**Background**

A supplier to machine builders needs an electric cylinder: a push-pull rod actuator with its own servo motor. Its customers build it into handling, joining and pressing machines in place of pneumatic or hydraulic cylinders. They mount it in tight frames, wire it to drives they already use, and expect not to open it again. The maker is a drive-technology builder that machines parts and assembles by hand. It has no winding line.

**Goals**

- Stroke: 150 mm at up to 450 mm/s.
- Thrust, both ways: 3.9 kN continuous, 10 kN peak.
- Payload: 300 kg, lifted straight up.
- Hold 10 kN at rest with the power off.
- Know the rod's position at power-up, without a homing run.
- Life: 2.5 million double strokes at a mean load of 3 kN, with no lubrication by the user.
- Volume: 3,000 a year.

**Constraints**

- Retracted length at most 500 mm over the rod's eye; width at most 125 mm; height at most 275 mm, connector included.
- Mass at most 16 kg.
- Protection to IP65, among coolant splash and chips.
- The customers' drives suit a 400 V three-phase servo motor of 2 kW and 4,500 rpm. They give 3.5 A continuous and 10 A peak, with 24 V and 5 V for auxiliaries.
- One hybrid cable, on an M23 connector that can be turned.
- Rod end: spherical eye for a 20 mm pin, ISO 12240-4 series K.
- Front mounting: 65 mm register and four M8 threads on an 80 mm circle, turned 26.5° from the horizontal.
- Alternative mounting: two 25 mm pivot pins, one on each side.
- The machine guides the load; the rod must not turn.
- Formed parts come from simple tools, and no assembly step may need automation.

**Design reasoning**

## What the drive allows

The motor turns at 75 rev/s, so 450 mm/s needs 6 mm per turn. A 5 mm lead gives only 375 mm/s. A 10 mm lead needs 10,000 × 0.010 / (2π × 0.87) = 18 N m at peak thrust, against the motor's 12 N m. The lead is 6 mm, one to one with the motor:

- Continuous: 4.3 N m × 0.87 × 2π / 0.006 m = 3.92 kN.
- Peak: 12 N m gives 10.9 kN.
- Payload: 300 kg and about 2.4 kg of rod weigh 2.97 kN, leaving 0.95 kN for friction.

## Where the motor goes

| Choice | Taken | Alternative | Why it loses |
|---|---|---|---|
| Motor | Folded over the cylinder | In line | Cylinder and eye take 402 mm, the motor 167 mm: 569 mm exceeds 500 mm |
| Screw | Ball screw | Trapezoidal | At 42 % efficiency, 10 kN needs 23 N m |
| Link | Toothed belt | Two equal gears | Cylinder and motor keep the shafts at least 89 mm apart, so each gear is 89 mm across or more; a flanged pulley is 57 mm |
| Lubrication | Oil bath | Grease | The user would have to renew it |

The centres follow from a 390 mm belt on two 34-tooth, 5 mm pitch pulleys: (390 − 170) / 2 = 110 mm. About 21 mm stays free between motor and cylinder, enough for the breather's head.

## The path of 10 kN

The bought 25 × 6 screw has a dynamic rating of 17 kN. At 3 kN its life is (17/3)³ × 10⁶ × 6 mm = 1,090 km; the brief asks for 750 km. Two angular contact bearings, each rated 22 kN, stand back to back in a steel carrier.

When the rod pushes, the carrier bears on the belt housing, which pulls on four M8 screws: 2.5 kN / 36.6 mm² = 68 MPa each. When it pulls, six M6 screws hold the carrier at 10 kN / (6 × 20.1 mm²) = 83 MPa, and six M5 screws hold the piston to the nut at 10 kN / (6 × 14.2 mm²) = 117 MPa. The housing's cast floor, only 6 mm thick under the screw heads, therefore lies in the thrust path and needs a load test.

The rod is a 48 mm tube with a 38 mm bore, because the screw runs inside it. Its smallest full section, the rear pilot, has 384 mm² and carries 26 MPa. The pilot's end face touches the piston over 190 mm², at 53 MPa.

## A rod that can't turn, and shouldn't be pushed sideways

The nut tries to turn the rod with 10.6 N m. Two acetal keys slide in slots at about 34 mm radius, with 156 N on each. A bronze bush in the front plate and two bands on the piston guide the rod.

At full stroke the eye is 229 mm ahead of the bush's middle, and the middle of the rear band is only 68 mm behind it. A side force at the eye becomes (229 + 68) / 68 = 4.4 times as much at the bush. That is why the machine must guide the load.

Polyurethane buffers stand 3 mm past each end of the stroke. They soften a slow overrun, not a crash at full speed; the drive's travel limits must prevent that.

## Oil in, belt dry

About 0.25 l of oil lies in the bore. A channel below the piston passes oil and one above passes air. The rod displaces 1,810 mm² × 450 mm/s = 49 l/min, so the breather is chosen for 100 l/min. It opens into the upper channel, clear of the guide bands. A shaft seal on a hardened sleeve keeps oil out of the belt room.

## Motor, belt and brake

The motor's 12 N m peak loads the belt with 12 / 0.0271 m = 443 N over 17 teeth. Taper locking elements hold the pulleys without keyways. An eccentric shifts the motor plate 1 mm either way to tension the belt.

A ball screw runs backward under load. With 90 % efficiency, 10 kN drives back with 8.6 N m; the spring-applied brake holds 15 N m, a factor of 1.7. It sits in the motor's tail, close to the connector. A brake on the screw would still hold after a belt failure, but needs room and wiring in the belt case. This one doesn't protect against a broken belt. With 300 kg raised, it would let the load fall: before release, the brake must move to the screw, with a sensor there to apply it when the belt fails, as the motor's own sensor can't see the screw turn. A belt cut under load must then show how far the load drops.

A magnet on the shaft faces an angle sensor and a turn counter. The counter must follow 156 / 6 = 26 turns without power.

## Pieces, materials and processes

At 3,000 a year, dies pay for the housings and the two long sections. Turned pieces need none.

| Pieces | Material | Process and what it asks |
|---|---|---|
| Profile, stator housing | Aluminium 6063-T6 | Extruded: constant section, then bored |
| Belt housing and cover, motor plate, front and rear shields, tail cover | Aluminium A380 | Die-cast: draft, cored pockets, 0.5 mm stock on main machined faces |
| Front plate | Aluminium 6061-T6 | Turned and milled from bar |
| Pulleys | Aluminium 6061-T6 | Sawn from toothed bar, bored |
| Piston | Aluminium 7075-T6 | Turned, milled |
| Piston rod, bearing carrier and retainer, brake hub | Steel C45 | Turned; rod ground and chromed |
| Motor shaft | 42CrMo4 | Turned, ground |
| Seal sleeve | 100Cr6 | Turned, hardened, ground |
| Rod end piece | Stainless 303 | Turned, hexagon milled |
| Guide bush; magnet holder | Phosphor bronze; brass C360 | Turned |
| Buffers; slide keys | TPU; acetal | Injection moulded: draft |
| Tip guide | Acetal | Turned |
| Eccentric, outer pulley flanges | 11SMnPb30 | Turned; eccentric's hexagon milled |
| Inner pulley flanges | Galvanised DX51D | Stamped flat |
| Gaskets | NBR | Die-cut |
| Coil and encoder boards | FR4 | Etched, soldered |

Stator, rotor, brake, screw, bearings, seals, belt, eye, breather and connector are bought.

## One cable

Behind the M23 elbow, the phases end in a socket, the earth in a lug with its own screw, and the brake and data leads in one plug. All lie under the tail cover. The phase leads pass beside the brake to a ring board that joins the coils. Brake and winding sensor plug into the encoder board.

## Building and opening it

1. Build carrier, screw, piston and rod as one set, bolt on the belt housing and slide the set into the profile.
2. Fit the front plate over the rod, add oil and close the breather.
3. Shrink the stator housing on to the wired stator; add front shield and rotor, motor plate, brake, rear shield, connector and encoder.
4. Mount the motor, fit pulleys and belt, tension and cover.
5. Fit the eye and set zero.

The belt is reached through eight cover screws, the encoder through four.

## Check against the brief

| Target | Verdict |
|---|---|
| Stroke 150 mm, 450 mm/s | Met, at exactly 4,500 rpm |
| 3.9 kN continuous | 3.92 kN calculated; so little margin must be tested warm |
| 10 kN peak | Motor gives 10.9 kN; cast floor to be load tested |
| 300 kg upward | Missed with the present fill, though the force suffices. Upright, the breather lies on the side at mid-length. With the rod up and retracted, at most 0.21 l fits below it, so 0.25 l floods it: upright cylinders need a smaller fill, to be worked out before release; with the rod up and extended, the nut stands clear of the oil, so its lubrication on short strokes there is to be tested, as are oil level and splash |
| Hold 10 kN | Missed if the belt breaks: the brake's place, fixing and wiring on the screw, and the sensor that applies it, are to be worked out; 1.7 times by calculation while the belt is whole; cast floor to be tested |
| Position at power-up | To be tested over 26 turns |
| 2.5 million double strokes | Screw reaches 1,090 km; belt, seals and oil to be tested |
| 500 × 125 × 275 mm | Met: 446 × 107 × 246 mm; 111 mm wide with the connector turned outward. The 25 mm long brake, moved to the screw, makes it at least 446 + 25 = 471 mm long, to be checked in the layout |
| 16 kg | Met by estimate: 14 kg |
| IP65 | To be tested, breather included |
| 400 V, 2 kW, 3.5 A and 10 A, M23 | Ratings met by the bought stator and connector; the brake runs on the drive's 24 V, the encoder on its 5 V; 10 kN needs 11 N m, or 9 A if torque rises in step with current, to be tested |
| Eye and front mounting | Sizes met; 10 kN puts 68 MPa in the four M8 mounting screws |
| Pivot pins | Sizes met; 5 kN / (25 × 9 mm) = 22 MPa on average in each bore; the pins' overhang raises it at the edge, and only 2.5 mm of metal parts each bore from the rear seat: to be tested |
| 3,000 a year | Processes suit it; assembly time not costed |
| Rod must not turn | 156 N on each key by calculation; wear to be tested |
| Simple tools, no automation | Met: the rear shield's wire way is drilled from the solid, at some machining time, because casting it would need a side core in the die |

The model doesn't have these changes yet: it still has the brake in the motor's tail, no sensor on the screw and 0.25 l of oil for every mounting position.

design.py (build123d, millimetres) builds the pieces and their assembly, and ends with product, the parts list, where each made piece names the folder of its shop programs. Part 1 of 3:

FILE: design.py
"""Servo electric cylinder, 88 mm frame, with its motor folded over the cylinder.

The motor turns a ball screw through a toothed belt; the nut runs in an oil bath and pushes a hollow rod out of the profile.
Housings, shafts and rings are built with z along the rod and y up. A station is a distance ahead of the profile's rear face.
"""

from functools import cache
from math import cos, degrees, radians, sin, sqrt, tan

from build123d import *


def polar(radius, angle):
    return radius * cos(radians(angle)), radius * sin(radians(angle))


def circle_of(diameter, count, start=0):
    return [polar(diameter / 2, start + 360 * k / count) for k in range(count)]


def pinwheel(x, y):
    return [(x, y), (-y, x), (-x, -y), (y, -x)]


def both_sides(*points):
    return [(side * x, y) for x, y in points for side in (1, -1)]


# ---- Axes and ratings
AXIS_HEIGHT = 45
CENTRES = 110  # screw to motor
STROKE, RESERVE = 150, 3  # the buffers stand RESERVE past each end
LEAD, MOTOR_RPM = 6, 4500
RATED_THRUST, PEAK_THRUST = 3900, 10000  # N; 4.3 N m through belt and screw at 87 %
MOTOR_VOLTS, RATED_AMPS, PEAK_AMPS, ENCODER_VOLTS = 400, 3.5, 10, 5
EYE_TILT = 8

# ---- Shop standards
PITCH = {2.5: 0.45, 3: 0.5, 4: 0.7, 5: 0.8, 6: 1, 8: 1.25}
TAP_DRILL = {2.5: 2.05, 3: 2.5, 4: 3.3, 5: 4.2, 6: 5, 8: 6.8}
CLEARANCE = {2.5: 2.9, 3: 3.4, 4: 4.5, 5: 5.5, 6: 6.6, 8: 9}
CAP_HEAD = {2.5: (4.5, 2), 3: (5.5, 2.5), 4: (7, 3), 5: (8.5, 4), 6: (10, 5), 8: (13, 6)}  # ISO 4762: head, key
LOW_HEAD = {6: (4, 4), 8: (5, 5)}  # DIN 7984: height, key
SUNK_HEAD = {4: (8.96, 2.5), 6: (13.44, 4)}  # ISO 10642: head, key
DOWEL_L, DOWEL_GRIP, DOWEL_PLAY = 10, 0.02, 0.2  # ISO 2338; off the hole that holds it, onto the one that it finds
FINE = 1.5  # pitch of the large threads
RELIEF_W, RELIEF_OVER = 3.15, 0.6  # thread reliefs
EDGE, LEAD_IN = 0.5, 1  # chamfers
SLIP, PRESS, JOURNAL_FIT = 0.04, 0.04, 0.01  # off a pilot, onto a pressed piece, onto a bearing's journal
DRAFT, CORE_DRAFT, SAVER_DRAFT, STEEP_DRAFT, STOCK, CAST_R = 1, 2, 3, 10, 0.5, 0.8  # die castings
GASKET_SHEET, GASKET, WASHER_T, WAVE_WASHER_T = 0.5, 0.4, 1.6, 0.5  # the gaskets free and fitted; the wave washer lies flat
CORD, GLAND_W, GLAND_DEPTH = 2, 2.65, 1.6  # O-rings and their grooves
PILOT_D, PILOT_L = 80, 6  # every end cap of cylinder and motor
BOLT_CIRCLE = 100  # corner screws of cylinder and motor
CORNERS = circle_of(BOLT_CIRCLE, 4, 45)

# ---- Profile
WIDTH, CORNER_R, PROFILE_L = 88, 7, 300
BORE, END_SEAT_L, BORE_LEAD_L, BORE_LEAD_ANGLE = 64, 7, 2, 30  # the lead-in closes the guide bands
SLOT_W, SLOT_TOP, SLOT_R = 12, 37, 1  # two slots guide the keys
CHANNEL_W, CHANNEL_R = 24, 3  # oil passes the piston below and air above, where the breather opens clear of the guide bands
CORNER_SCREW_L, REAR_CORNER_SCREW_L, CORNER_THREAD_L = 30, 25, 23
TRUNNION_D, TRUNNION_AT = 25, 22  # H7, for pivot pins
TRUNNION_DEPTH = 10
BREATHER_AT, BREATHER_HEAD_D, BREATHER_HEAD_H = 174, 26, 3.5
BREATHER_M, BREATHER_L, BREATHER_KEY = 20, 8, (6, 5)  # key: flats, depth; it passes the motor's tail
BREATHER_WAY, BREATHER_PORTS, BREATHER_PORT = (16, 11), 6, (8, 1.6, 0.6)  # a ring way to ports under the cap; port: width, height, sill

# ---- Front plate
PLATE_T, BOSS_D, BOSS_H = 18, 65, 3
RECESS_FLOOR, RECESS_R = 9.5, 9.5
BEVEL_ANGLE, BEVEL_END, EAR_BEVEL = 30, 7, 1.5  # the bevels run out in the cutter's cone
MOUNT_HOLES = circle_of(80, 4, 26.5)
MOUNT_THREAD_L = 11
WIPER_MOUTH = 53.5
SEAL_D, WIPER_Z, WIPER_W, ROD_SEAL_Z, ROD_SEAL_W = 56, 15.5, 4, 7, 6.3  # grooves for the wiper and the rod seal
LAND_D, NOSE_D, NOSE_L, LIP_SPREAD = 48.6, 63, 11, 0.3
BUSH_D, BUSH_L, BUSH_Z, BUSH_PRESS, BUSH_PLAY = 54, 14, -9, 0.08, 0.18  # pressing and the rod's chrome leave 0.08 of the play
FRONT_BUFFER = (59, 50, 9)  # outside, inside, thick
BEAD, BEAD_T, BEAD_GROOVE_W = 0.5, 1, 1.1  # each buffer snaps into a groove

# ---- Ball screw and thrust bearings
SCREW_D, BALL_D, GROOVE_DEPTH = 25, 3.5, 1.5
THRUST_BEARING = (20, 47, 15)  # bore, outside, width
THRUST_AT = 10
COLLAR_AT = THRUST_AT + 2 * THRUST_BEARING[2]
COLLAR_D, COLLAR_L = 28, 6
TIP_AT, TIP_D, TIP_L = 268, 15, 12
TIP_GUIDE_L, TIP_GUIDE_PLAY, TIP_OIL_HOLES, TIP_OIL_D = 8, 0.4, circle_of(29.5, 4), 4
TIP_CLIP = (14.3, 21, 1, 1.1)  # DIN 471: groove, outside, thick, groove width
SLEEVE_D, SLEEVE_L, SLEEVE_CORD, SLEEVE_GLAND = 28, 11, 1.5, (22.4, 2, 5)  # gland: diameter, width, from the end
SLEEVE_AT = THRUST_AT - SLEEVE_L
LOCK_M, LOCK_PITCH, LOCK_NUT_D, LOCK_NUT_L = 17, 1, 28, 10  # the sleeve's O-ring passes over this thread without touching it
SHAFT_SEAL_D, SHAFT_SEAL_W, SHAFT_SEAL_AT, SHAFT_SEAL_GRIP = 38, 7, 0, 0.2
CARRIER_D, CARRIER_L, CARRIER_PILOT_D, CARRIER_PILOT_L, CARRIER_THROAT = 63.4, 49, 42, 4, 32
RING_RELIEF_D, RING_RELIEF_L = 40, 1.5  # shoulders touch the outer ring only
CARRIER_CIRCLE, CARRIER_SCREW_L, CARRIER_THREAD_L, CARRIER_DOWEL_D, CARRIER_DOWEL_DEPTH = 55, 14, 9.5, 4, 6
CARRIER_SCREWS, CARRIER_DOWEL = circle_of(CARRIER_CIRCLE, 6), (0, CARRIER_CIRCLE / 2)
RETAINER_M, RETAINER_NOSE, RETAINER_BORE, RETAINER_PINS, RETAINER_PIN = 56, 2, 30, circle_of(39, 4), (4, 4)
RETAINER_L = CARRIER_L - COLLAR_AT
REAR_BUFFER, REAR_BUFFER_SEAT = (48, 31, 13), 2
REAR_BUFFER_AT = CARRIER_L - REAR_BUFFER_SEAT

# ---- Nut and piston
NUT_AT = REAR_BUFFER_AT + REAR_BUFFER[2] + RESERVE
NUT_D, NUT_L, NUT_FLANGE_D, NUT_FLANGE_T, NUT_FLATS, NUT_NOSE = 40, 48, 62, 10, 48, (35, 3)
NUT_SEAT, NUT_SCREW_L = (9.5, 5.5), 16  # the screw heads are sunk in the flange, which lands flat on the buffer
NUT_SCREWS = [polar(51 / 2, side + step) for side in (0, 180) for step in (-45, 0, 45)]
PISTON_TURN = -45  # brings the keys into their slots
PISTON_AT, PISTON_D, PISTON_L, PISTON_THREAD_L = NUT_AT + NUT_FLANGE_T, 63.2, 56, 13
PISTON_VENT_D, PISTON_VENT_Z, PISTON_VENT_ANGLE = 6, 35, 90 - PISTON_TURN  # from the rod's hollow into both channels
BAND_W, BAND_SEAT_D, BAND_MARGIN, BAND_PLAY = 8, 61, 3, 0.15  # the bore's anodising leaves 0.1 of the play
BAND_ZS = (BAND_MARGIN, PISTON_L - BAND_MARGIN - BAND_W)
SLIDE_KEY_L, SLIDE_KEY_FLOOR, SLIDE_KEY_H, SLIDE_KEY_WALL, SLIDE_KEY_PLAY = 26, 27.5, 9, 2.4, 0.2
SLIDE_KEY_FOOT_L, SLIDE_KEY_TOE_H = 40, 2.3  # the toes lie under the guide bands, which keep each key in its pocket
SLIDE_KEY_FLATS = 38.6  # over the toes' tips; the flats leave room for the gate's vestige

# ---- Rod and eye
ROD_D, ROD_END_AT = 48, 323
ROD_BORE, ROD_SEAT, ROD_PILOT_D, ROD_PILOT_L, ROD_THREAD_L = 38, 39, 44, 3.5, 19.5
ROD_AT = PISTON_AT + ROD_SEAT
ROD_L = ROD_END_AT - ROD_AT
PLUG_COLLAR_D, PLUG_COLLAR_T, PLUG_HEX, PLUG_HEAD = 46, 1.5, 36, 12.5
PLUG_M, PLUG_PILOT_D, PLUG_PILOT_L, PLUG_THREAD_END, PLUG_TAIL_D, PLUG_L = 40, 41, 7, 22, 30, 35
EYE_AT, EYE_D, EYE_W, EYE_BORE, EYE_BALL_D, EYE_BALL_W, EYE_M, EYE_SHANK = 377, 50, 18, 20, 35, 25, 20, 78  # ISO 12240-4, series K
EYE_NECK = 31
EYE_THREAD_L, JAM_NUT = 38, (30, 10)  # thin nut with fine thread, ISO 8675: flats, height

# ---- Belt housing and cover
CASE_HALF, CASE_R, CASE_DEPTH, NECK_L, NECK_TOP = 45, 8, 44, 8, 47
HEAD_Y, HEAD_HALF, HEAD_CLIP, HEAD_R = 101, 53, 15.5, 3
COVER_T = 5  # the cover's seam
RIM_AT = -CASE_DEPTH + COVER_T + GASKET
CASE_WALL, CASE_FLOOR_AT, CASE_WELL_AT, HEADS_AT = 4, -12, -6.5, -6  # corner and carrier screws are sunk to HEADS_AT, below the belt
HEAD_ROOM_R, CASE_WELL, COVER_BOSS_R, COVER_THREAD_L = 7.5, (77, 80, 1.5), 4, 9
COVER_SCREWS = both_sides((21, -39), (39, 22), (47.5, HEAD_Y), (24, 148.5))
CASE_SAVER_D = 5.5  # cored behind the lower cover screws
COVER_RIM, COVER_WALL = 12, 2
COVER_NOTCHES, COVER_NOTCH_X = ((-19, 16, 3), (13, 4, 2)), 38  # height, width, depth
SEAT_CORD, SEAT_GLAND, SEAT_INSET, SEAT_CORNER_R = 1.5, (2, 1.15), 2.6, 5  # the O-ring under the motor plate; gland: width, depth
ADJUST = 1  # belt tensioning, each way
ECCENTRIC_Y, ECCENTRIC_D, ECCENTRIC_COLLAR, ECCENTRIC_PIN, ECCENTRIC_L, ECCENTRIC_HEX = 60, 10, (14, 1.5), (6, 3.5), 13, (8, 6)

# ---- Motor plate
MOTOR_PLATE_T, MOTOR_PLATE_LAND = 11, 2
SPIGOT_D, SPIGOT_L, SPIGOT_BORE, MOTOR_PLATE_WEB = 60, 3, 52, 4
PLATE_SCREWS = both_sides((39, 26.5), (39, -26.5))
PLATE_SAVERS = ((46, 0, 46, 6, 90), (46, -36, 12, 6, 90), (18.5, -42.4, 25, 8, 22), (32, -46.5, 16, 7, 25), (25.5, 37.2, 8, 5, 0))  # cored, both sides: x, y, length, width, angle

# ---- Belt stage
TEETH, BELT_PITCH, BELT_W, BELT_BACK = 34, 5, 25, 1.5  # AT5, ISO 17396
PULLEY_D, PULLEY_W, GAP_DEPTH, GAP_TOP, GAP_FLOOR = 52.9, 26, 1.2, 3.6, 2.6
FLANGE_D, INNER_FLANGE_T, OUTER_FLANGE_T, FLANGE_GAP, FLANGE_PLAY = 57, 1, 1.5, 0.3, 0.1  # the gap leaves the screw's whole pull to the locking elements
DRIVE_D, DRIVE_AT, DRIVE_L, DRIVE_M, DRIVE_THREAD_L, PULLEY_SCREW_L = 14, -12, 21, 6, 14, 20
TAPER_D, TAPER_L, TAPERS, PULLEY_LAND = 18, 6.3, 2, 6  # taper locking elements 14 x 18; a pair holds 38 N m with the screw at 8 N m
PULLEY_AT = DRIVE_AT - INNER_FLANGE_T - PULLEY_W
TAPERS_AT = PULLEY_AT + PULLEY_W - PULLEY_LAND - TAPERS * TAPER_L
OUTER_FLANGE_AT = PULLEY_AT - FLANGE_GAP - OUTER_FLANGE_T

# ---- Motor shell
MOTOR_AT = MOTOR_PLATE_T - NECK_L  # flange face
CROWN, CROWN_R, ARM, HOUSING_ARM, ARM_R = 45, 240, 31, 30, 2  # the motor screws' heads pass along the housing
MOTOR_FLANGE_T, MOTOR_FLANGE_CLIP, FRONT_SHIELD_L, FRONT_ARM, FRONT_ARM_R = 7, 7, 22, 29, 4
STATOR_HOUSING_L, REAR_SHIELD_L, MOTOR_SCREW_L = 94, 43, 16
HOUSING_AT = MOTOR_AT + FRONT_SHIELD_L
REAR_SHIELD_AT = HOUSING_AT + STATOR_HOUSING_L
TAIL_AT = REAR_SHIELD_AT + REAR_SHIELD_L + GASKET
PAD_W, PAD_TOP, PAD_Z, PAD_L = 60, 49, 13, 26
WING_TIP_T, WING_ROOT_T, BAND_END_T, BAND_CROWN_T, TAIL_EDGE_R = 3, 4, 4.8, 8, 0.8
FLUTES, FLUTE_PITCH, FLUTE_R, FLUTE_DEPTH = 5, 11, 9, 1.3
TAIL_SCREWS, TAIL_SEAT_D, TAIL_SEAT_Z = pinwheel(-17, 39), 6.5, 2.8
TAIL_POCKET, TAIL_THREAD_L = (54, 12, 3.5), 6  # side, corner, depth
MOTOR_PILOT_L, SHIELD_BORE, TAIL_WALL, TAIL_BOSS_WALL = 3, 74, 3.3, 1.6
ARM_SAVER, ARM_SAVER_R, ARM_SAVER_FLOOR = ((27, 33.3), (27, 41.6), (4, 43)), 1.5, 7.5  # cored into each corner of both shields
TIES, TIE_SEAT_D, TIE_THREAD_L, FRONT_TIE_SEAT, REAR_TIE_SEAT = pinwheel(24.5, 38), 7.5, 14, 4.5, 18

# ---- Inside the motor
FRONT_BEARING, FRONT_BEARING_Z, FRONT_HUB_D, FRONT_HUB_L, FRONT_LIP_D, FRONT_WALL_Z = (20, 47, 14), 1, 56, 20, 40, 2
BORE_CLIP = (49.5, 40, 1.75, 1.85)  # DIN 472: groove, inside, thick, groove width
SHAFT_CLIP = (19, 27, 1.2, 1.3)  # DIN 471
REAR_BEARING, REAR_HUB_D, REAR_HUB_TOP, REAR_LIP_D, REAR_WALL_T, TAIL_ROOM_D = (12, 32, 10), 40, 30, 24, 4, 75
WAVE_SPRING = (31.5, 26, 0.4, 1.5)  # outside, inside, strip, fitted height
REAR_BEARING_Z = PAD_Z + 3
STACK_AT, STACK_L, STATOR_BORE, YOKE_D, SLOTS, TOOTH_W, SHOE_T, SLOT_MOUTH = 32, 64, 48, 70, 12, 6.5, 2, 2.5
SHRINK_FIT, SHOULDER_D, SHOULDER_L = 0.1, 75, 3  # the housing goes on at 150 C, up to its shoulder, and still grips when the motor is hot
STATOR_DOWEL_D, STATOR_DOWEL_R, STATOR_DOWEL_DEPTH = 3, 38, 7  # clocks the stator in a notch at the top of the shoulder
COIL_IN, COIL_OUT, COIL_T, COIL_HEAD, COIL_PIN_D, COIL_PIN_R, COIL_PIN_ANGLE = 26.5, 34, 3.4, 5, 1, 30, 7
POLES, ROTOR_D, ROTOR_CORE_D, ROTOR_SEAT_D, POLE_ARC = 8, 47, 41, 22, 38
SHAFT_COLLAR_D, HUB_SHOULDER_D, SHAFT_NECK_D = 26, 21, 16.5  # the neck is the rear bearing's abutment
HUB_FLATS, HUB_BORE, HUB_L, HUB_PLAY = 25, 17, 12, 0.1  # the brake's discs float on the hub, 2.5 mm or more from either end
BRAKE_D, BRAKE_L, BRAKE_SCREWS, BRAKE_BORES, BRAKE_SPIGOT_L = 66, 25, circle_of(52, 3, 90), (31, 20), 2
BRAKE_STACK, BRAKE_DISC_D, BRAKE_AIR = (2.5, 2, 1.5, 3), 52, 0.1  # end plate, each disc's room, middle plate, armature
BRAKE_DISC_ZS = (BRAKE_STACK[0], sum(BRAKE_STACK[:3]))
BRAKE_AT = REAR_SHIELD_AT + PAD_Z - BRAKE_L
SHAFT_END_AT = REAR_SHIELD_AT + REAR_BEARING_Z + REAR_BEARING[2] + 1
HOLDER_D, HOLDER_L, HOLDER_STUD, HOLDER_RELIEF, SENSE_MAGNET, GLUE_GAP = 10, 5, (5, 8), 2, (6, 2.5), 0.05
BOARD_T = 1.6
COIL_BOARD_AT, COIL_BOARD_D, COIL_BOARD_BORE, PHASE_PAD_R, PHASE_HOLE_D, COIL_HOLE_D, STATOR_TURN, PIN_OUT = 101.5, 74, 31, 34.5, 1.6, 1.3, 270, 0.8
ENCODER_Z, ENCODER_D, ENCODER_POSTS, POST_D, POST_THREAD_L = 34.5, 54, circle_of(45, 3, 30), 7, 7.5
EARTH_BOSS, POWER_BOSS, BOSS_TOP_D, BOSS_TOP_Z = (-30, -3), (32, 7), 9, 25
POWER_WINDOW, SIGNAL_WINDOW = (31.5, 293, 20, 9), (32.5, 150, 13, 7.5)  # radius, angle, length, width; each passes its plugs
HEADER_R, HEADER_L, HEADER_H, HEADER_PITCH, HEADER_WALL = 20, 9.5, 6.4, 2, 0.8
HEADERS = {"Data": (6, 90), "Sensor": (2, 180), "Brake": (2, 220)}  # ways, angle
PLUG_IN, PLUG_OUT, LATCH = 6, 3, (3, 1.5, 0.4)  # a plug's length in and out of its socket; its latch: width, length, height
POWER_SOCKET, POWER_PITCH, POWER_PINS_Z, POWER_FOOT = (6.5, 10, 14.3), 3, 9.3, (5, 1.5)  # width, length, height; foot: from its screw to the socket, thick
WINDING_SENSOR, SENSOR_ANGLE, SENSOR_NOTCH_W = (1.5, 3, 4), 240, 4
LUG_T, LUG_L, LUG_BARREL_R, LUG_TURN = 0.8, 11.5, 1.8, -15

# ---- Connector: M23 angled receptacle on a 26 mm flange
PLUG_X, PLUG_Z = -16, PAD_Z + PAD_L / 2
SOCKET_BASE, SOCKET_BASE_T, SOCKET_BASE_H, SOCKET_CONE_D, SOCKET_M, SOCKET_SCREWS = 26, 4, 11, 36, 2.5, pinwheel(9.9, 9.9)
ELBOW_D, ELBOW_H, ELBOW_AXIS, BARREL_D, ELBOW_BODY_L, MOUTH_D, MOUTH_L = 23, 42, 28, 25, 24, 23, 41
ELBOW_RIB, ELBOW_SEAM = (8, 13), (22, 35, 0.4)  # rib: width, reach; the cap's seam: height on the axis, slope, width
PHASE_PINS, EARTH_PIN, BRAKE_PINS, DATA_PINS = circle_of(10, 6)[:3], polar(5, 180), circle_of(10, 6)[4:], [(x, y) for x in (-1, 1) for y in (-1, 1)]
WIRE_WAY_D, WIRE_WAY_L, SWIVEL_D, ELBOW_BORE, INSERT_Z, INSERT_L, SOCKET_THREAD_L = 16, 15, 19, 19, 20, 8, 5

# ---- Leads
POWER_WIRE, BRAKE_WIRE, SIGNAL_WIRE, SENSOR_WIRE, BEND = 1.8, 1.2, 0.8, 1.4, 3.3  # 0.75, 0.25 and 0.08 mm2 in 600 V ETFE, and 0.08 in a 4 kV sleeve; bend radius in diameters
PAST_BRAKE_R, WINDOW_STEP = 34.6, 4  # the leads pass round the brake, and through their windows so many degrees apart
BRAKE_LEADS = (31.6, 157, 37, 195)  # radius and angle where they leave the brake's back, and where they turn up to their plug
TAIL_RUN, PLUG_RUN = (14, 31.5), 4  # where the phases turn down to their socket; the straight run behind a plug


# ---------------------------------------------------------------- Features that many pieces share

ON_BASE = (Align.CENTER, Align.CENTER, Align.MIN)
CENTRE = ((0, 0),)


def boss(diameter, z0, z1, at=CENTRE, mode=Mode.ADD):
    with Locations(*[(x, y, z0) for x, y in at]):
        Cylinder(diameter / 2, z1 - z0, align=ON_BASE, mode=mode)


def bore(diameter, z0, z1, at=CENTRE):
    boss(diameter, z0, z1, at, Mode.SUBTRACT)


def groove(root, outside, z0, width):
    """A groove turned into an outside diameter."""
    with BuildPart(mode=Mode.PRIVATE) as tool:
        boss(outside + 1, z0, z0 + width)
        bore(root, z0, z0 + width)
    add(tool.part, mode=Mode.SUBTRACT)


def gland(diameter, middle):
    groove(diameter - 2 * GLAND_DEPTH, diameter, middle - GLAND_W / 2, GLAND_W)


def drill_depth(size, thread):
    return thread + 3 * PITCH[size]


def tapped(size, thread, z, at, way=-1):
    """Blind tapped holes that start at height z and run down (or up, for way = 1)."""
    bore(size, *sorted((z, z + way * thread)), at)
    bore(TAP_DRILL[size], *sorted((z, z + way * drill_depth(size, thread))), at)


def rims(part, *circles):
    """The round edges about the z axis with these diameters and heights."""
    edges = part.edges().filter_by(GeomType.CIRCLE)
    return [e for e in edges for d, z in circles if abs(2 * e.radius - d) < 0.001 and (e.arc_center - Vector(0, 0, z)).length < 0.001]


def prism(sketch, z0, z1, mode=Mode.ADD):
    extrude(Pos(0, 0, z0) * sketch, z1 - z0, dir=(0, 0, 1), mode=mode)


def drafted(sketch, z0, z1, angle=DRAFT, mode=Mode.ADD, end_r=0):
    """The sketch at z0, narrowing toward z1, where its edge is rounded by end_r."""
    root = Plane((0, 0, z0), z_dir=(0, 0, z1 - z0))
    for body in extrude(Pos(0, 0, z0) * sketch, abs(z1 - z0), dir=root.z_dir, mode=Mode.PRIVATE).solids():
        body = body.draft(body.faces() - body.faces().filter_by(Axis.Z), root, angle)
        add(body.fillet(end_r, body.faces().sort_by(Axis(root.origin, root.z_dir))[-1].edges()) if end_r else body, mode=mode)


def cone(diameter, z0, z1, at=CENTRE, angle=CORE_DRAFT, mode=Mode.ADD, root_r=0, end_r=0):
    """A cast boss or core of this diameter at z0, narrowing toward z1, with a fillet at its root or end."""
    root, end = diameter / 2, diameter / 2 - abs(z1 - z0) * tan(radians(angle))
    foot = [(root + 2 * root_r, z0 - root_r / 4)] if root_r else []
    with BuildSketch(Plane.XZ, mode=Mode.PRIVATE) as section:
        with BuildLine():
            side = [*foot, (root, z0), (end, z1), (0, z1)]
            FilletPolyline(side, radius=[root_r] * len(foot) + [end_r])
            Polyline(side[-1], (0, side[0][1]), side[0])
        make_face()
    with Locations(*at):
        add(revolve(section.sketch, Axis.Z, mode=Mode.PRIVATE), mode=mode)


def core(diameter, z0, z1, at=CENTRE, angle=CORE_DRAFT, end_r=0):
    cone(diameter, z0, z1, at, angle, Mode.SUBTRACT, end_r=end_r)


def face_off(z, way=1):
    """Machines away all that stands above z (or below it, for way = -1)."""
    split(bisect_by=Plane.XY.offset(z), keep=Keep.BOTTOM if way > 0 else Keep.TOP)


def turned(*outline, mode=Mode.ADD):
    """Revolves an outline of (diameter, z) about the z axis."""
    with BuildSketch(Plane.XZ, mode=Mode.PRIVATE) as section:
        with BuildLine():
            Polyline([(d / 2, z) for d, z in outline], close=True)
        make_face()
    revolve(section.sketch, Axis.Z, mode=mode)


def hexagon(flats, z0, z1, ends=(True, True), turn=30):
    """A hexagon with its corners turned off at 30 degrees."""
    corners = flats / cos(radians(30)) + 0.1
    drop = (corners - flats) / 2 * tan(radians(30))
    with BuildPart(mode=Mode.PRIVATE) as head:
        low = [(flats, z0), (corners, z0 + drop)] if ends[0] else [(corners, z0)]
        high = [(corners, z1 - drop), (flats, z1)] if ends[1] else [(corners, z1)]
        turned((0, z0), *low, *high, (0, z1))
        prism(hex_outline(flats, turn), z0, z1, Mode.INTERSECT)
    add(head.part)


def hex_outline(flats, turn=30):
    with BuildSketch(mode=Mode.PRIVATE) as outline:
        RegularPolygon(flats / 2, 6, major_radius=False, rotation=turn)
    return outline.sketch


def slot_outline(length, width, at=CENTRE, turn=0):
    with BuildSketch(mode=Mode.PRIVATE) as outline:
        with Locations(*at):
            SlotOverall(length, width, rotation=turn)
    return outline.sketch


def octagon(half, clip, y=0):
    with BuildSketch(mode=Mode.PRIVATE) as outline:
        with Locations((0, y)):
            Rectangle(2 * half, 2 * half)
        chamfer(outline.vertices(), clip)
    return outline.sketch


def dowel_hole(diameter, z, depth, at, way=1):
    bore(diameter - DOWEL_GRIP, *sorted((z, z + way * depth)), [at])


def plain_ring(outside, inside, length):
    with BuildPart() as ring:
        boss(outside, 0, length)
        bore(inside, 0, length)
    return ring.part


# ---------------------------------------------------------------- Cylinder

def profile_section(bore_d=BORE):
    with BuildSketch(mode=Mode.PRIVATE) as section:
        RectangleRounded(WIDTH, WIDTH, CORNER_R)
        Circle(bore_d / 2, mode=Mode.SUBTRACT)
        RectangleRounded(SLOT_W, 2 * SLOT_TOP, SLOT_R, rotation=PISTON_TURN, mode=Mode.SUBTRACT)
        RectangleRounded(CHANNEL_W, 2 * SLOT_TOP, CHANNEL_R, mode=Mode.SUBTRACT)
        with Locations(*CORNERS):
            Circle(TAP_DRILL[8] / 2, mode=Mode.SUBTRACT)
    return section.sketch


def make_profile():
    with BuildPart() as profile:
        prism(profile_section(), 0, PROFILE_L)
        bore(PILOT_D, 0, END_SEAT_L)
        bore(PILOT_D, PROFILE_L - END_SEAT_L, PROFILE_L)
        chamfer(rims(profile, (PILOT_D, 0), (PILOT_D, PROFILE_L)), LEAD_IN)
        core(BORE + 2 * BORE_LEAD_L * tan(radians(BORE_LEAD_ANGLE)), END_SEAT_L, END_SEAT_L + 2 * BORE_LEAD_L, angle=BORE_LEAD_ANGLE)
        bore(8, 0, CORNER_THREAD_L, CORNERS)
        bore(8, PROFILE_L - CORNER_THREAD_L, PROFILE_L, CORNERS)
        with Locations(*[Plane((side * WIDTH / 2, 0, TRUNNION_AT), z_dir=(side, 0, 0)) for side in (1, -1)]):
            Hole(TRUNNION_D / 2, TRUNNION_DEPTH)
            core(TRUNNION_D + 2 * EDGE, 0, -LEAD_IN, angle=45)
        with Locations(Plane((0, WIDTH / 2, BREATHER_AT), z_dir=(0, 1, 0))):
            Hole(BREATHER_M / 2, WIDTH / 2 - SLOT_TOP)
    return profile.part


def bead_groove(buffer):
    """The diameter of the groove that takes a buffer's bead."""
    return buffer[0] + 2 * BEAD + 0.2


def front_plate_blank():
    """The front plate as it leaves the lathe."""
    top = PLATE_T + BOSS_H
    with BuildPart() as plate:
        with BuildSketch():
            RectangleRounded(WIDTH, WIDTH, CORNER_R)
        extrude(amount=PLATE_T)
        boss(BOSS_D, PLATE_T, top)
        boss(PILOT_D - SLIP, -PILOT_L, 0)
        boss(NOSE_D, -NOSE_L, -PILOT_L)
        gland(PILOT_D, -PILOT_L / 2)
        bore(LAND_D, -NOSE_L, top)
        bore(FRONT_BUFFER[0], -NOSE_L, BUSH_Z)
        bore(bead_groove(FRONT_BUFFER), BUSH_Z - BEAD_GROOVE_W, BUSH_Z)
        bore(BUSH_D, BUSH_Z, BUSH_Z + BUSH_L)
        bore(SEAL_D, ROD_SEAL_Z, ROD_SEAL_Z + ROD_SEAL_W)
        bore(SEAL_D, WIPER_Z, WIPER_Z + WIPER_W)
        bore(WIPER_MOUTH, WIPER_Z, top)
        chamfer(rims(plate, (BOSS_D, top)), LEAD_IN)
        chamfer(rims(plate, (PILOT_D - SLIP, -PILOT_L), (NOSE_D, -NOSE_L), (BUSH_D, BUSH_Z)), EDGE)
    return plate.part


def corner_recesses():
    with BuildSketch(mode=Mode.PRIVATE) as recesses:
        with Locations(*pinwheel(CORNERS[0][0] + RECESS_R, CORNERS[0][1] + RECESS_R)):
            RectangleRounded(4 * RECESS_R, 4 * RECESS_R, RECESS_R)
    return recesses.sketch


def make_front_plate():
    depth = PLATE_T - RECESS_FLOOR
    reach = depth * tan(radians(BEVEL_ANGLE))
    with BuildPart() as bevel:
        with BuildSketch(Plane.XZ.offset(BEVEL_END)):
            Polygon((0, RECESS_FLOOR), (reach, PLATE_T), (-reach, PLATE_T), align=None)
        extrude(amount=-BEVEL_END - CORNERS[0][1])
        with Locations((0, -BEVEL_END, RECESS_FLOOR)):
            Cone(0, reach, depth, align=ON_BASE)
        with BuildSketch(Plane.XZ):
            Polygon((0, PLATE_T - EAR_BEVEL), (EAR_BEVEL * tan(radians(BEVEL_ANGLE)), PLATE_T), (0, PLATE_T), align=None)
        extrude(amount=CORNERS[0][1])
    with BuildPart() as plate:
        add(front_plate_blank())
        prism(corner_recesses(), RECESS_FLOOR, PLATE_T, Mode.SUBTRACT)
        with PolarLocations(-WIDTH / 2, 4):
            add(bevel.part, mode=Mode.SUBTRACT)
        bore(CLEARANCE[8], 0, RECESS_FLOOR, CORNERS)
        tapped(8, MOUNT_THREAD_L, PLATE_T, MOUNT_HOLES)
        core(8 + 2 * EDGE, PLATE_T, PLATE_T - LEAD_IN, MOUNT_HOLES, 45)
    return plate.part


def make_guide_bush():
    with BuildPart() as bush:
        boss(BUSH_D + BUSH_PRESS, 0, BUSH_L)
        bore(ROD_D + BUSH_PLAY, 0, BUSH_L)
        chamfer(bush.edges().filter_by(GeomType.CIRCLE), EDGE)
    return bush.part


def buffer_ring(outside, inside, length):
    with BuildPart() as ring:
        cone(outside + 2 * BEAD, 0, BEAD_T, angle=DRAFT)
        cone(outside, BEAD_T, length, angle=DRAFT)
        core(inside, length, 0, angle=DRAFT)
    return ring.part


def make_front_buffer():
    return buffer_ring(*FRONT_BUFFER)


def make_rear_buffer():
    return buffer_ring(*REAR_BUFFER)


def make_bearing_carrier():
    seat_d = THRUST_BEARING[1]
    relief_z = COLLAR_AT + RETAINER_NOSE - RELIEF_W
    with BuildPart() as carrier:
        boss(CARRIER_PILOT_D - SLIP, -CARRIER_PILOT_L, 0)
        boss(PILOT_D - SLIP, 0, PILOT_L)
        boss(CARRIER_D, PILOT_L, CARRIER_L)
        gland(PILOT_D, PILOT_L / 2)
        bore(SHAFT_SEAL_D, -CARRIER_PILOT_L, SHAFT_SEAL_AT + SHAFT_SEAL_W)
        bore(CARRIER_THROAT, 0, THRUST_AT)
        bore(RING_RELIEF_D, THRUST_AT - RING_RELIEF_L, THRUST_AT)
        bore(seat_d, THRUST_AT, CARRIER_L)
        bore(RETAINER_M, relief_z, CARRIER_L)
        bore(RETAINER_M + RELIEF_OVER, relief_z, relief_z + RELIEF_W)
        chamfer(rims(carrier, (CARRIER_D, CARRIER_L)), LEAD_IN)
        chamfer(rims(carrier, (CARRIER_PILOT_D - SLIP, -CARRIER_PILOT_L), (SHAFT_SEAL_D, -CARRIER_PILOT_L), (PILOT_D - SLIP, PILOT_L), (seat_d, relief_z)), EDGE)
        tapped(6, CARRIER_THREAD_L, 0, CARRIER_SCREWS, 1)
        dowel_hole(CARRIER_DOWEL_D, 0, CARRIER_DOWEL_DEPTH + EDGE, CARRIER_DOWEL)
    return carrier.part


def make_bearing_retainer():
    (pin_d, pin_depth), floor = RETAINER_PIN, RETAINER_L - REAR_BUFFER_SEAT
    with BuildPart() as ring:
        boss(THRUST_BEARING[1] - EDGE, 0, RETAINER_NOSE)
        boss(RETAINER_M, RETAINER_NOSE, RETAINER_L)
        bore(RETAINER_BORE, 0, RETAINER_L)
        bore(RING_RELIEF_D, 0, RING_RELIEF_L)
        bore(REAR_BUFFER[0], floor, RETAINER_L)
        bore(bead_groove(REAR_BUFFER), floor, floor + BEAD_GROOVE_W)
        chamfer(rims(ring, (RETAINER_M, RETAINER_NOSE), (RETAINER_M, RETAINER_L)), LEAD_IN)
        bore(pin_d, floor - pin_depth, floor, RETAINER_PINS)
    return ring.part


def make_seal_sleeve():
    gland_d, gland_w, gland_z = SLEEVE_GLAND
    with BuildPart() as sleeve:
        boss(SLEEVE_D, 0, SLEEVE_L)
        bore(THRUST_BEARING[0] + SLIP, 0, SLEEVE_L)
        chamfer(sleeve.edges().filter_by(GeomType.CIRCLE), EDGE)
        bore(gland_d, SLEEVE_L - gland_z - gland_w, SLEEVE_L - gland_z)
    return sleeve.part


def make_tip_guide():
    with BuildPart() as guide:
        boss(ROD_BORE - TIP_GUIDE_PLAY, 0, TIP_GUIDE_L)
        bore(TIP_D + TIP_GUIDE_PLAY / 2, 0, TIP_GUIDE_L)
        chamfer(guide.edges().filter_by(GeomType.CIRCLE), EDGE)
        bore(TIP_OIL_D, 0, TIP_GUIDE_L, TIP_OIL_HOLES)
    return guide.part


# ---------------------------------------------------------------- Rod

def key_plane(side):
    """The floor of a slide key's pocket in the piston."""
    return Plane((0, side * SLIDE_KEY_FLOOR, PISTON_L / 2), x_dir=(0, 0, 1), z_dir=(0, side, 0))


def piston_blank():
    """The piston as it leaves the lathe."""
    relief_z = ROD_SEAT + ROD_PILOT_L - EDGE
    with BuildPart() as piston:
        boss(PISTON_D, 0, PISTON_L)
        bore(NUT_D + SLIP, 0, ROD_SEAT)
        bore(ROD_PILOT_D, ROD_SEAT, PISTON_L)
        bore(ROD_D, relief_z, PISTON_L)
        bore(ROD_D + RELIEF_OVER, relief_z, relief_z + RELIEF_W)
        chamfer(rims(piston, (PISTON_D, 0), (PISTON_D, PISTON_L), (NUT_D + SLIP, 0)), EDGE)
        for z in BAND_ZS:
            groove(BAND_SEAT_D, PISTON_D, z, BAND_W)
    return piston.part


def make_piston():
    with BuildPart() as piston:
        add(piston_blank())
        tapped(5, PISTON_THREAD_L, 0, NUT_SCREWS, 1)
        for side in (1, -1):
            extrude(key_plane(side) * slot_outline(SLIDE_KEY_FOOT_L, SLOT_W), SLIDE_KEY_H, mode=Mode.SUBTRACT)
        with Locations(Plane((0, 0, PISTON_VENT_Z), z_dir=polar(1, PISTON_VENT_ANGLE))):
            Hole(PISTON_VENT_D / 2, PISTON_D)
    return piston.part


def make_slide_key():
    width = SLOT_W - SLIDE_KEY_PLAY
    with BuildSketch() as foot:
        SlotOverall(SLIDE_KEY_FOOT_L - SLIDE_KEY_PLAY, width)
        Rectangle(SLIDE_KEY_FLATS, SLOT_W, mode=Mode.INTERSECT)
    with BuildPart() as key:
        drafted(slot_outline(SLIDE_KEY_L, width), 0, SLIDE_KEY_H, DRAFT / 2, end_r=LEAD_IN)
        drafted(foot.sketch, 0, SLIDE_KEY_TOE_H, DRAFT / 2)
        drafted(slot_outline(SLIDE_KEY_L - 2 * SLIDE_KEY_WALL, width - 2 * SLIDE_KEY_WALL), 0, SLIDE_KEY_H - SLIDE_KEY_WALL, mode=Mode.SUBTRACT, end_r=CAST_R)
    return key.part


def make_piston_rod():
    relief_z = ROD_L - PLUG_THREAD_END - RELIEF_W
    with BuildPart() as rod:
        boss(ROD_PILOT_D - SLIP, 0, ROD_PILOT_L)
        boss(ROD_D, ROD_PILOT_L, ROD_L)
        bore(ROD_BORE, 0, ROD_L)
        bore(PLUG_M, relief_z, ROD_L)
        bore(PLUG_M + RELIEF_OVER, relief_z, relief_z + RELIEF_W)
        bore(PLUG_PILOT_D, ROD_L - PLUG_PILOT_L - LEAD_IN, ROD_L)
        chamfer(rims(rod, (ROD_D, ROD_PILOT_L), (ROD_D, ROD_L)), LEAD_IN)
        chamfer(rims(rod, (ROD_PILOT_D - SLIP, 0), (ROD_BORE, 0), (PLUG_PILOT_D, ROD_L)), EDGE)
    return rod.part


def make_rod_end_piece():
    with BuildPart() as plug:
        hexagon(PLUG_HEX, PLUG_COLLAR_T, PLUG_HEAD, ends=(False, True))
        boss(PLUG_COLLAR_D, 0, PLUG_COLLAR_T)
        boss(PLUG_PILOT_D - SLIP, -PLUG_PILOT_L, 0)
        boss(PLUG_M, -PLUG_THREAD_END, -PLUG_PILOT_L)
        boss(PLUG_TAIL_D, -PLUG_L, -PLUG_THREAD_END)
        chamfer(rims(plug, (PLUG_M, -PLUG_THREAD_END), (PLUG_TAIL_D, -PLUG_L), (PLUG_COLLAR_D, PLUG_COLLAR_T)), LEAD_IN)
        gland(PLUG_PILOT_D, -PLUG_PILOT_L / 2)
        groove(PLUG_M - 1.5 * FINE, PLUG_M, -PLUG_PILOT_L - RELIEF_W, RELIEF_W)
        bore(EYE_M, PLUG_HEAD - EYE_THREAD_L, PLUG_HEAD)
        bore(EYE_M - FINE, PLUG_HEAD - EYE_THREAD_L - 2 * FINE, PLUG_HEAD)
    return plug.part


# ---------------------------------------------------------------- Belt stage

@cache
def case_outline(inset=0):
    """The belt housing's outline at its rim: a square foot under an eight-sided head."""
    half, head = CASE_HALF - inset, HEAD_HALF + STOCK - inset
    flat = head - HEAD_CLIP + inset * (2 - sqrt(2))
    right = [(half, -half), (half, HEAD_Y - flat - head + half), (head, HEAD_Y - flat), (head, HEAD_Y + flat), (flat, HEAD_Y + head)]
    with BuildSketch(mode=Mode.PRIVATE) as outline:
        with BuildLine():
            foot_r = max(CASE_R - inset, HEAD_R)
            FilletPolyline(*right, *[(-x, y) for x, y in right[::-1]], radius=[foot_r, *[HEAD_R] * 8, foot_r], close=True)
        make_face()
    return outline.sketch


def rounded_corners(sketch, radius):
    """The sketch with every sharp corner rounded, inside and outside."""
    outline = sketch.face().outer_wire()
    for step in (-radius, 2 * radius, -radius):
        outline = Face(outline.offset_2d(step)).clean().outer_wire()
    return Sketch([Face(outline)])


@cache
def belt_room():
    """The belt housing's hollow at its rim, with room for the corner screws and bosses for the cover's."""
    with BuildSketch(mode=Mode.PRIVATE) as room:
        add(case_outline(CASE_WALL))
        with Locations(*CORNERS):
            Circle(HEAD_ROOM_R)
        with Locations(*COVER_SCREWS):
            Circle(COVER_BOSS_R, mode=Mode.SUBTRACT)
    return rounded_corners(room.sketch, 2 * CAST_R)


def belt_well():
    """The hollow behind the profile, between the bosses of the corner screws."""
    width, height, rise = CASE_WELL
    with BuildSketch(mode=Mode.PRIVATE) as well:
        with Locations((0, rise)):
            Rectangle(width, height)
        with Locations(*CORNERS):
            Circle(HEAD_ROOM_R + 2 * CAST_R, mode=Mode.SUBTRACT)
        with Locations(*COVER_SCREWS):
            Circle(COVER_BOSS_R + LEAD_IN, mode=Mode.SUBTRACT)
    return rounded_corners(Sketch([well.faces().sort_by(SortBy.AREA)[-1]]), 2 * CAST_R)


@cache
def belt_housing_casting():
    with BuildPart() as case:
        drafted(case_outline(), RIM_AT - STOCK, STOCK - NECK_L)
        shoulder = CASE_HALF - (STOCK - NECK_L - RIM_AT + STOCK) * tan(radians(DRAFT))
        with BuildSketch(Plane.XY.offset(STOCK - NECK_L)):
            with Locations((0, -shoulder)):
                RectangleRounded(2 * shoulder, shoulder + NECK_TOP, CASE_R - CASE_HALF + shoulder, align=(Align.CENTER, Align.MIN))
        with BuildSketch(Plane.XY.offset(STOCK)):
            RectangleRounded(WIDTH - LEAD_IN, WIDTH - LEAD_IN, CORNER_R)
        loft(ruled=True)
        drafted(belt_room(), RIM_AT - STOCK, CASE_FLOOR_AT, mode=Mode.SUBTRACT, end_r=EDGE)
        drafted(belt_well(), CASE_FLOOR_AT, CASE_WELL_AT, SAVER_DRAFT, Mode.SUBTRACT, CAST_R)
        core(CARRIER_PILOT_D - 2 * STOCK, CASE_WELL_AT, STOCK)
        core(SPIGOT_D - 2 * STOCK, CASE_FLOOR_AT, STOCK - NECK_L, [(0, CENTRES)])
        core(CAP_HEAD[8][0], CASE_FLOOR_AT, CASE_WELL_AT, CORNERS, end_r=CAST_R)
        core(CLEARANCE[8] - 2 * STOCK, CASE_WELL_AT, STOCK, CORNERS)
        core(CASE_SAVER_D, STOCK, CASE_FLOOR_AT - LEAD_IN, COVER_SCREWS[:4], SAVER_DRAFT, CAST_R)
    return case.part


def seat_seal_line(offset=0):
    """The run of the O-ring under the motor plate, or a line this far outside it."""
    inset = SEAT_INSET - offset
    with BuildSketch(mode=Mode.PRIVATE) as line:
        add(octagon(HEAD_HALF - inset, HEAD_CLIP - inset * (2 - sqrt(2)), HEAD_Y))
        fillet(line.vertices(), SEAT_CORNER_R + offset)
    return line.sketch


def make_belt_housing():
    plate_screws = [(x, y + CENTRES) for x, y in PLATE_SCREWS]
    (collar_d, collar_t), (gland_w, gland_depth) = ECCENTRIC_COLLAR, SEAT_GLAND
    with BuildPart() as case:
        add(belt_housing_casting())
        face_off(0)
        face_off(RIM_AT, -1)
        with Locations((0, NECK_TOP, -NECK_L)):
            Box(3 * HEAD_HALF, 3 * HEAD_HALF, NECK_L, align=(Align.CENTER, Align.MIN, Align.MIN), mode=Mode.SUBTRACT)
        bore(CARRIER_PILOT_D, CASE_WELL_AT, 0)
        chamfer(rims(case, (CARRIER_PILOT_D, 0)), EDGE)
        bore(CLEARANCE[8], CASE_FLOOR_AT, 0, CORNERS)
        bore(CLEARANCE[6], CASE_WELL_AT, 0, CARRIER_SCREWS)
        bore(CAP_HEAD[8][0] + 1, CASE_FLOOR_AT, HEADS_AT, CORNERS)
        bore(CAP_HEAD[6][0] + 1, CASE_WELL_AT, HEADS_AT, CARRIER_SCREWS)
        bore(CARRIER_DOWEL_D + DOWEL_PLAY, CASE_WELL_AT, 0, [CARRIER_DOWEL])
        prism(slot_outline(SPIGOT_D + 2 * ADJUST, SPIGOT_D, [(0, CENTRES)], 90), CASE_FLOOR_AT, -NECK_L, Mode.SUBTRACT)
        prism(slot_outline(CLEARANCE[6] + 2 * ADJUST, CLEARANCE[6], plate_screws, 90), CASE_FLOOR_AT, -NECK_L, Mode.SUBTRACT)
        bore(ECCENTRIC_D, CASE_FLOOR_AT, -NECK_L, [(0, ECCENTRIC_Y)])
        bore(collar_d + 1, -NECK_L - collar_t, -NECK_L, [(0, ECCENTRIC_Y)])
        prism(seat_seal_line(gland_w / 2) - seat_seal_line(-gland_w / 2), -NECK_L - gland_depth, -NECK_L, Mode.SUBTRACT)
        tapped(4, COVER_THREAD_L, RIM_AT, COVER_SCREWS, 1)
    return case.part


def make_belt_gasket():
    with BuildPart() as gasket:
        prism(case_outline(), 0, GASKET_SHEET)
        prism(case_outline(COVER_RIM), 0, GASKET_SHEET, Mode.SUBTRACT)
        bore(CLEARANCE[4], 0, GASKET_SHEET, COVER_SCREWS)
    return gasket.part


@cache
def belt_cover_casting():
    with BuildPart() as cover:
        drafted(case_outline(), 0, -COVER_T, CORE_DRAFT)
        fillet(cover.edges().group_by(Axis.Z)[0], CAST_R)
        drafted(case_outline(COVER_RIM), 0, COVER_WALL - COVER_T, STEEP_DRAFT, Mode.SUBTRACT, CAST_R)
        for y, width, depth in COVER_NOTCHES:
            with BuildSketch(mode=Mode.PRIVATE) as notches:
                with Locations(*both_sides((COVER_NOTCH_X + COVER_RIM, y))):
                    RectangleRounded(2 * COVER_RIM, width, 2 * CAST_R)
            drafted(notches.sketch, -COVER_T, depth - COVER_T, STEEP_DRAFT, Mode.SUBTRACT, CAST_R)
    return cover.part


def make_belt_cover():
    with BuildPart() as cover:
        add(belt_cover_casting())
        with Locations(*[Plane((x, y, -COVER_T), z_dir=(0, 0, -1)) for x, y in COVER_SCREWS]):
            CounterSinkHole(CLEARANCE[4] / 2, CLEARANCE[4], COVER_T, 90)
    return cover.part


def eccentric_slot(stock=0):
    width = ECCENTRIC_PIN[0] - stock
    return slot_outline(width + 4 * ADJUST, width, [(0, ECCENTRIC_Y - CENTRES)])


@cache
def motor_plate_casting():
    base, land = (octagon(HEAD_HALF - z * tan(radians(CORE_DRAFT)), HEAD_CLIP, HEAD_Y - CENTRES) for z in (0, STOCK + MOTOR_PLATE_LAND))
    top = MOTOR_PLATE_T + STOCK
    with BuildPart() as plate:
        loft([Pos(0, 0, -STOCK) * base, Pos(0, 0, MOTOR_PLATE_LAND) * land, Pos(0, 0, top) * octagon(WIDTH / 2 - STOCK, MOTOR_FLANGE_CLIP)], ruled=True)
        cone(SPIGOT_D + 3 * STOCK, -STOCK, -SPIGOT_L)
        core(PILOT_D - 2 * STOCK, top, MOTOR_PLATE_WEB, end_r=CAST_R)
        core(SPIGOT_BORE, MOTOR_PLATE_WEB, -SPIGOT_L)
        core(TAP_DRILL[6] - STOCK, -STOCK, top - MOTOR_PLATE_LAND, CORNERS + PLATE_SCREWS)
        for x, y, length, width, turn in PLATE_SAVERS:
            for side in (1, -1):
                drafted(slot_outline(length, width, [(side * x, y)], side * turn), -STOCK, MOTOR_PLATE_WEB, 2 * SAVER_DRAFT, Mode.SUBTRACT, CAST_R)
        drafted(eccentric_slot(STOCK), -STOCK, ECCENTRIC_PIN[1], SAVER_DRAFT, Mode.SUBTRACT, CAST_R)
    return plate.part


def make_motor_plate():
    with BuildPart() as plate:
        add(motor_plate_casting())
        face_off(MOTOR_PLATE_T)
        groove(SPIGOT_D - 2 * SLIP, 3 * HEAD_HALF, -SPIGOT_L, SPIGOT_L)
        bore(PILOT_D, MOTOR_PLATE_T - MOTOR_PILOT_L - EDGE, MOTOR_PLATE_T)
        chamfer(rims(plate, (PILOT_D, MOTOR_PLATE_T), (SPIGOT_D - 2 * SLIP, -SPIGOT_L)), EDGE)
        bore(6, 0, MOTOR_PLATE_T, CORNERS + PLATE_SCREWS)
        prism(eccentric_slot(), 0, ECCENTRIC_PIN[1] + EDGE, Mode.SUBTRACT)
    return plate.part

def eccentric_blank():
    """The eccentric before its hexagon is milled."""
    (collar_d, collar_t), (pin_d, pin_l) = ECCENTRIC_COLLAR, ECCENTRIC_PIN
    with BuildPart() as eccentric:
        boss(ECCENTRIC_D - SLIP, -ECCENTRIC_L, -collar_t)
        boss(collar_d, -collar_t, -2 * SLIP)
        chamfer(rims(eccentric, (ECCENTRIC_D - SLIP, -ECCENTRIC_L)), LEAD_IN)
        boss(pin_d - 2 * SLIP, -collar_t, pin_l, [(ADJUST, 0)])
    return eccentric.part


def make_tension_eccentric():
    flats, length = ECCENTRIC_HEX
    with BuildSketch() as waste:
        Circle(ECCENTRIC_D)
        add(hex_outline(flats), mode=Mode.SUBTRACT)
    with BuildPart() as eccentric:
        add(eccentric_blank())
        prism(waste.sketch, -ECCENTRIC_L, length - ECCENTRIC_L, Mode.SUBTRACT)
    return eccentric.part


def tooth_gap(play=0):
    """One AT5 tooth space, pointing to -x from the pulley's rim at x = 0."""
    flare = (GAP_TOP - GAP_FLOOR) / 2 / GAP_DEPTH
    with BuildSketch(mode=Mode.PRIVATE) as gap:
        top, floor = GAP_TOP / 2 + flare * EDGE - play, GAP_FLOOR / 2 - play
        Polygon((EDGE, -top), (EDGE, top), (play - GAP_DEPTH, floor), (play - GAP_DEPTH, -floor), align=None)
    return gap.sketch


def pulley_section():
    with BuildSketch(mode=Mode.PRIVATE) as section:
        Circle(PULLEY_D / 2)
        with PolarLocations(PULLEY_D / 2, TEETH, 90):
            add(tooth_gap(), mode=Mode.SUBTRACT)
    return section.sketch


def make_pulley():
    """Its land centres it on the journal; the locking elements sit in the wider bore."""
    with BuildPart() as pulley:
        prism(pulley_section(), 0, PULLEY_W)
        bore(DRIVE_D, 0, PULLEY_W)
        bore(TAPER_D, 0, PULLEY_W - PULLEY_LAND)
        chamfer(rims(pulley, (TAPER_D, 0), (DRIVE_D, PULLEY_W)), EDGE)
    return pulley.part


def make_inner_flange():
    return plain_ring(FLANGE_D, DRIVE_D + FLANGE_PLAY, INNER_FLANGE_T)


def make_outer_flange():
    """The end screw draws its sleeve on to the locking elements, over the journal's end."""
    sleeve_d, top, head = TAPER_D - FLANGE_PLAY, TAPERS_AT - OUTER_FLANGE_AT, SUNK_HEAD[DRIVE_M][0]
    with BuildPart() as flange:
        boss(FLANGE_D, 0, OUTER_FLANGE_T)
        boss(sleeve_d, OUTER_FLANGE_T, top)
        chamfer(rims(flange, (FLANGE_D, OUTER_FLANGE_T)), EDGE)
        chamfer(rims(flange, (sleeve_d, top)), FLANGE_GAP)
        bore(CLEARANCE[DRIVE_M], 0, top)
        bore(DRIVE_D + 2 * FLANGE_PLAY, DRIVE_AT - DRIVE_L - LEAD_IN - OUTER_FLANGE_AT, top)
        core(head, 0, (head - DRIVE_M) / 2, angle=45)
    return flange.part


# ---------------------------------------------------------------- Motor

def motor_section(arm=ARM, crown=CROWN, radius=ARM_R):
    """A cross with crowned ends; its notches clear the flange screws."""
    tip = crown - CROWN_R + sqrt(CROWN_R**2 - arm**2)
    with BuildSketch(mode=Mode.PRIVATE) as section:
        with BuildLine():
            for start, middle, end, notch, onward in zip(*(pinwheel(*p) for p in ((tip, -arm), (crown, 0), (tip, arm), (arm, arm), (arm, tip)))):
                ThreePointArc(start, middle, end)
                Polyline(end, notch, onward)
        make_face()
        fillet(section.vertices(), radius)
    return section.sketch


def arm_savers():
    with BuildSketch(mode=Mode.PRIVATE) as saver:
        Polygon(*ARM_SAVER, align=None)
        fillet(saver.vertices(), ARM_SAVER_R)
        mirror(about=Plane.YZ)
    with BuildSketch(mode=Mode.PRIVATE) as savers:
        with PolarLocations(0, 4):
            add(saver.sketch)
    return savers.sketch


@cache
def front_shield_casting():
    top = FRONT_SHIELD_L + PILOT_L
    grow = (FRONT_SHIELD_L - MOTOR_FLANGE_T) * tan(radians(DRAFT))
    body = motor_section(FRONT_ARM, CROWN + grow, FRONT_ARM_R)
    with BuildSketch() as flange:
        add(octagon(WIDTH / 2, MOTOR_FLANGE_CLIP))
        add(body)
    with BuildPart() as shield:
        drafted(flange.sketch, MOTOR_FLANGE_T, -STOCK)
        drafted(body, MOTOR_FLANGE_T, FRONT_SHIELD_L + STOCK)
        cone(PILOT_D + 3 * STOCK, -STOCK, -MOTOR_PILOT_L)
        cone(PILOT_D + 3 * STOCK, FRONT_SHIELD_L + STOCK, top)
        core(SHIELD_BORE, top, FRONT_WALL_Z, angle=DRAFT, end_r=CAST_R)
        cone(FRONT_HUB_D, FRONT_WALL_Z, FRONT_HUB_L, root_r=2 * CAST_R)
        core(FRONT_BEARING[1] - STOCK, FRONT_HUB_L, FRONT_BEARING_Z + STOCK, angle=DRAFT)
        core(FRONT_LIP_D, FRONT_BEARING_Z + STOCK, -MOTOR_PILOT_L)
        drafted(arm_savers(), FRONT_SHIELD_L + STOCK, ARM_SAVER_FLOOR, DRAFT, Mode.SUBTRACT, EDGE)
    return shield.part


def make_front_shield():
    top, seat_d = FRONT_SHIELD_L + PILOT_L, FRONT_BEARING[1]
    clip_z = FRONT_BEARING_Z + FRONT_BEARING[2]
    with BuildPart() as shield:
        add(front_shield_casting())
        groove(PILOT_D - SLIP, 2 * WIDTH, -MOTOR_PILOT_L, MOTOR_PILOT_L)
        groove(PILOT_D - SLIP, 2 * WIDTH, FRONT_SHIELD_L, PILOT_L)
        gland(PILOT_D, top - PILOT_L / 2)
        bore(seat_d, FRONT_BEARING_Z, FRONT_HUB_L)
        bore(BORE_CLIP[0], clip_z, clip_z + BORE_CLIP[3])
        chamfer(rims(shield, (PILOT_D - SLIP, -MOTOR_PILOT_L), (PILOT_D - SLIP, top), (seat_d, FRONT_HUB_L)), EDGE)
        bore(CLEARANCE[6], 0, MOTOR_FLANGE_T, CORNERS)
        bore(CLEARANCE[4], 0, FRONT_SHIELD_L, TIES)
        bore(TIE_SEAT_D, 0, FRONT_TIE_SEAT, TIES)
    return shield.part


def housing_section():
    """The stator housing as it is extruded."""
    notch_w = STATOR_DOWEL_D + DOWEL_PLAY
    with BuildSketch(mode=Mode.PRIVATE) as section:
        add(motor_section(HOUSING_ARM))
        Circle(SHOULDER_D / 2, mode=Mode.SUBTRACT)
        add(slot_outline(2 * notch_w, notch_w, [(0, STATOR_DOWEL_R - notch_w / 2)], 90), mode=Mode.SUBTRACT)
    return section.sketch


def make_stator_housing():
    shoulder_z = STACK_AT + STACK_L - HOUSING_AT
    with BuildPart() as housing:
        prism(housing_section(), 0, STATOR_HOUSING_L)
        bore(PILOT_D, 0, shoulder_z)
        bore(PILOT_D, shoulder_z + SHOULDER_L, STATOR_HOUSING_L)
        chamfer(rims(housing, (PILOT_D, 0), (PILOT_D, STATOR_HOUSING_L)), LEAD_IN)
        tapped(4, TIE_THREAD_L, 0, TIES, 1)
        tapped(4, TIE_THREAD_L, STATOR_HOUSING_L, TIES)
    return housing.part


def wire_window(radius, angle, length, width):
    return slot_outline(length, width, [polar(radius, angle)], angle + 90)


def pad_plane():
    """The connector's seat on the rear shield; its x is the product's, its y points to the pulley."""
    return Plane((PLUG_X, PAD_TOP, PLUG_Z), x_dir=(1, 0, 0), z_dir=(0, 1, 0))


def tail_room():
    """The hollow round the encoder, between the bosses of the tie and cover screws."""
    with BuildSketch(mode=Mode.PRIVATE) as room:
        add(motor_section(ARM - TAIL_WALL, CROWN - TAIL_WALL))
        for diameter, places in ((TIE_SEAT_D, TIES), (3, TAIL_SCREWS)):
            with Locations(*places):
                Circle(diameter / 2 + TAIL_BOSS_WALL, mode=Mode.SUBTRACT)
    return rounded_corners(Sketch([room.faces().sort_by(SortBy.AREA)[-1]]), 2 * CAST_R)
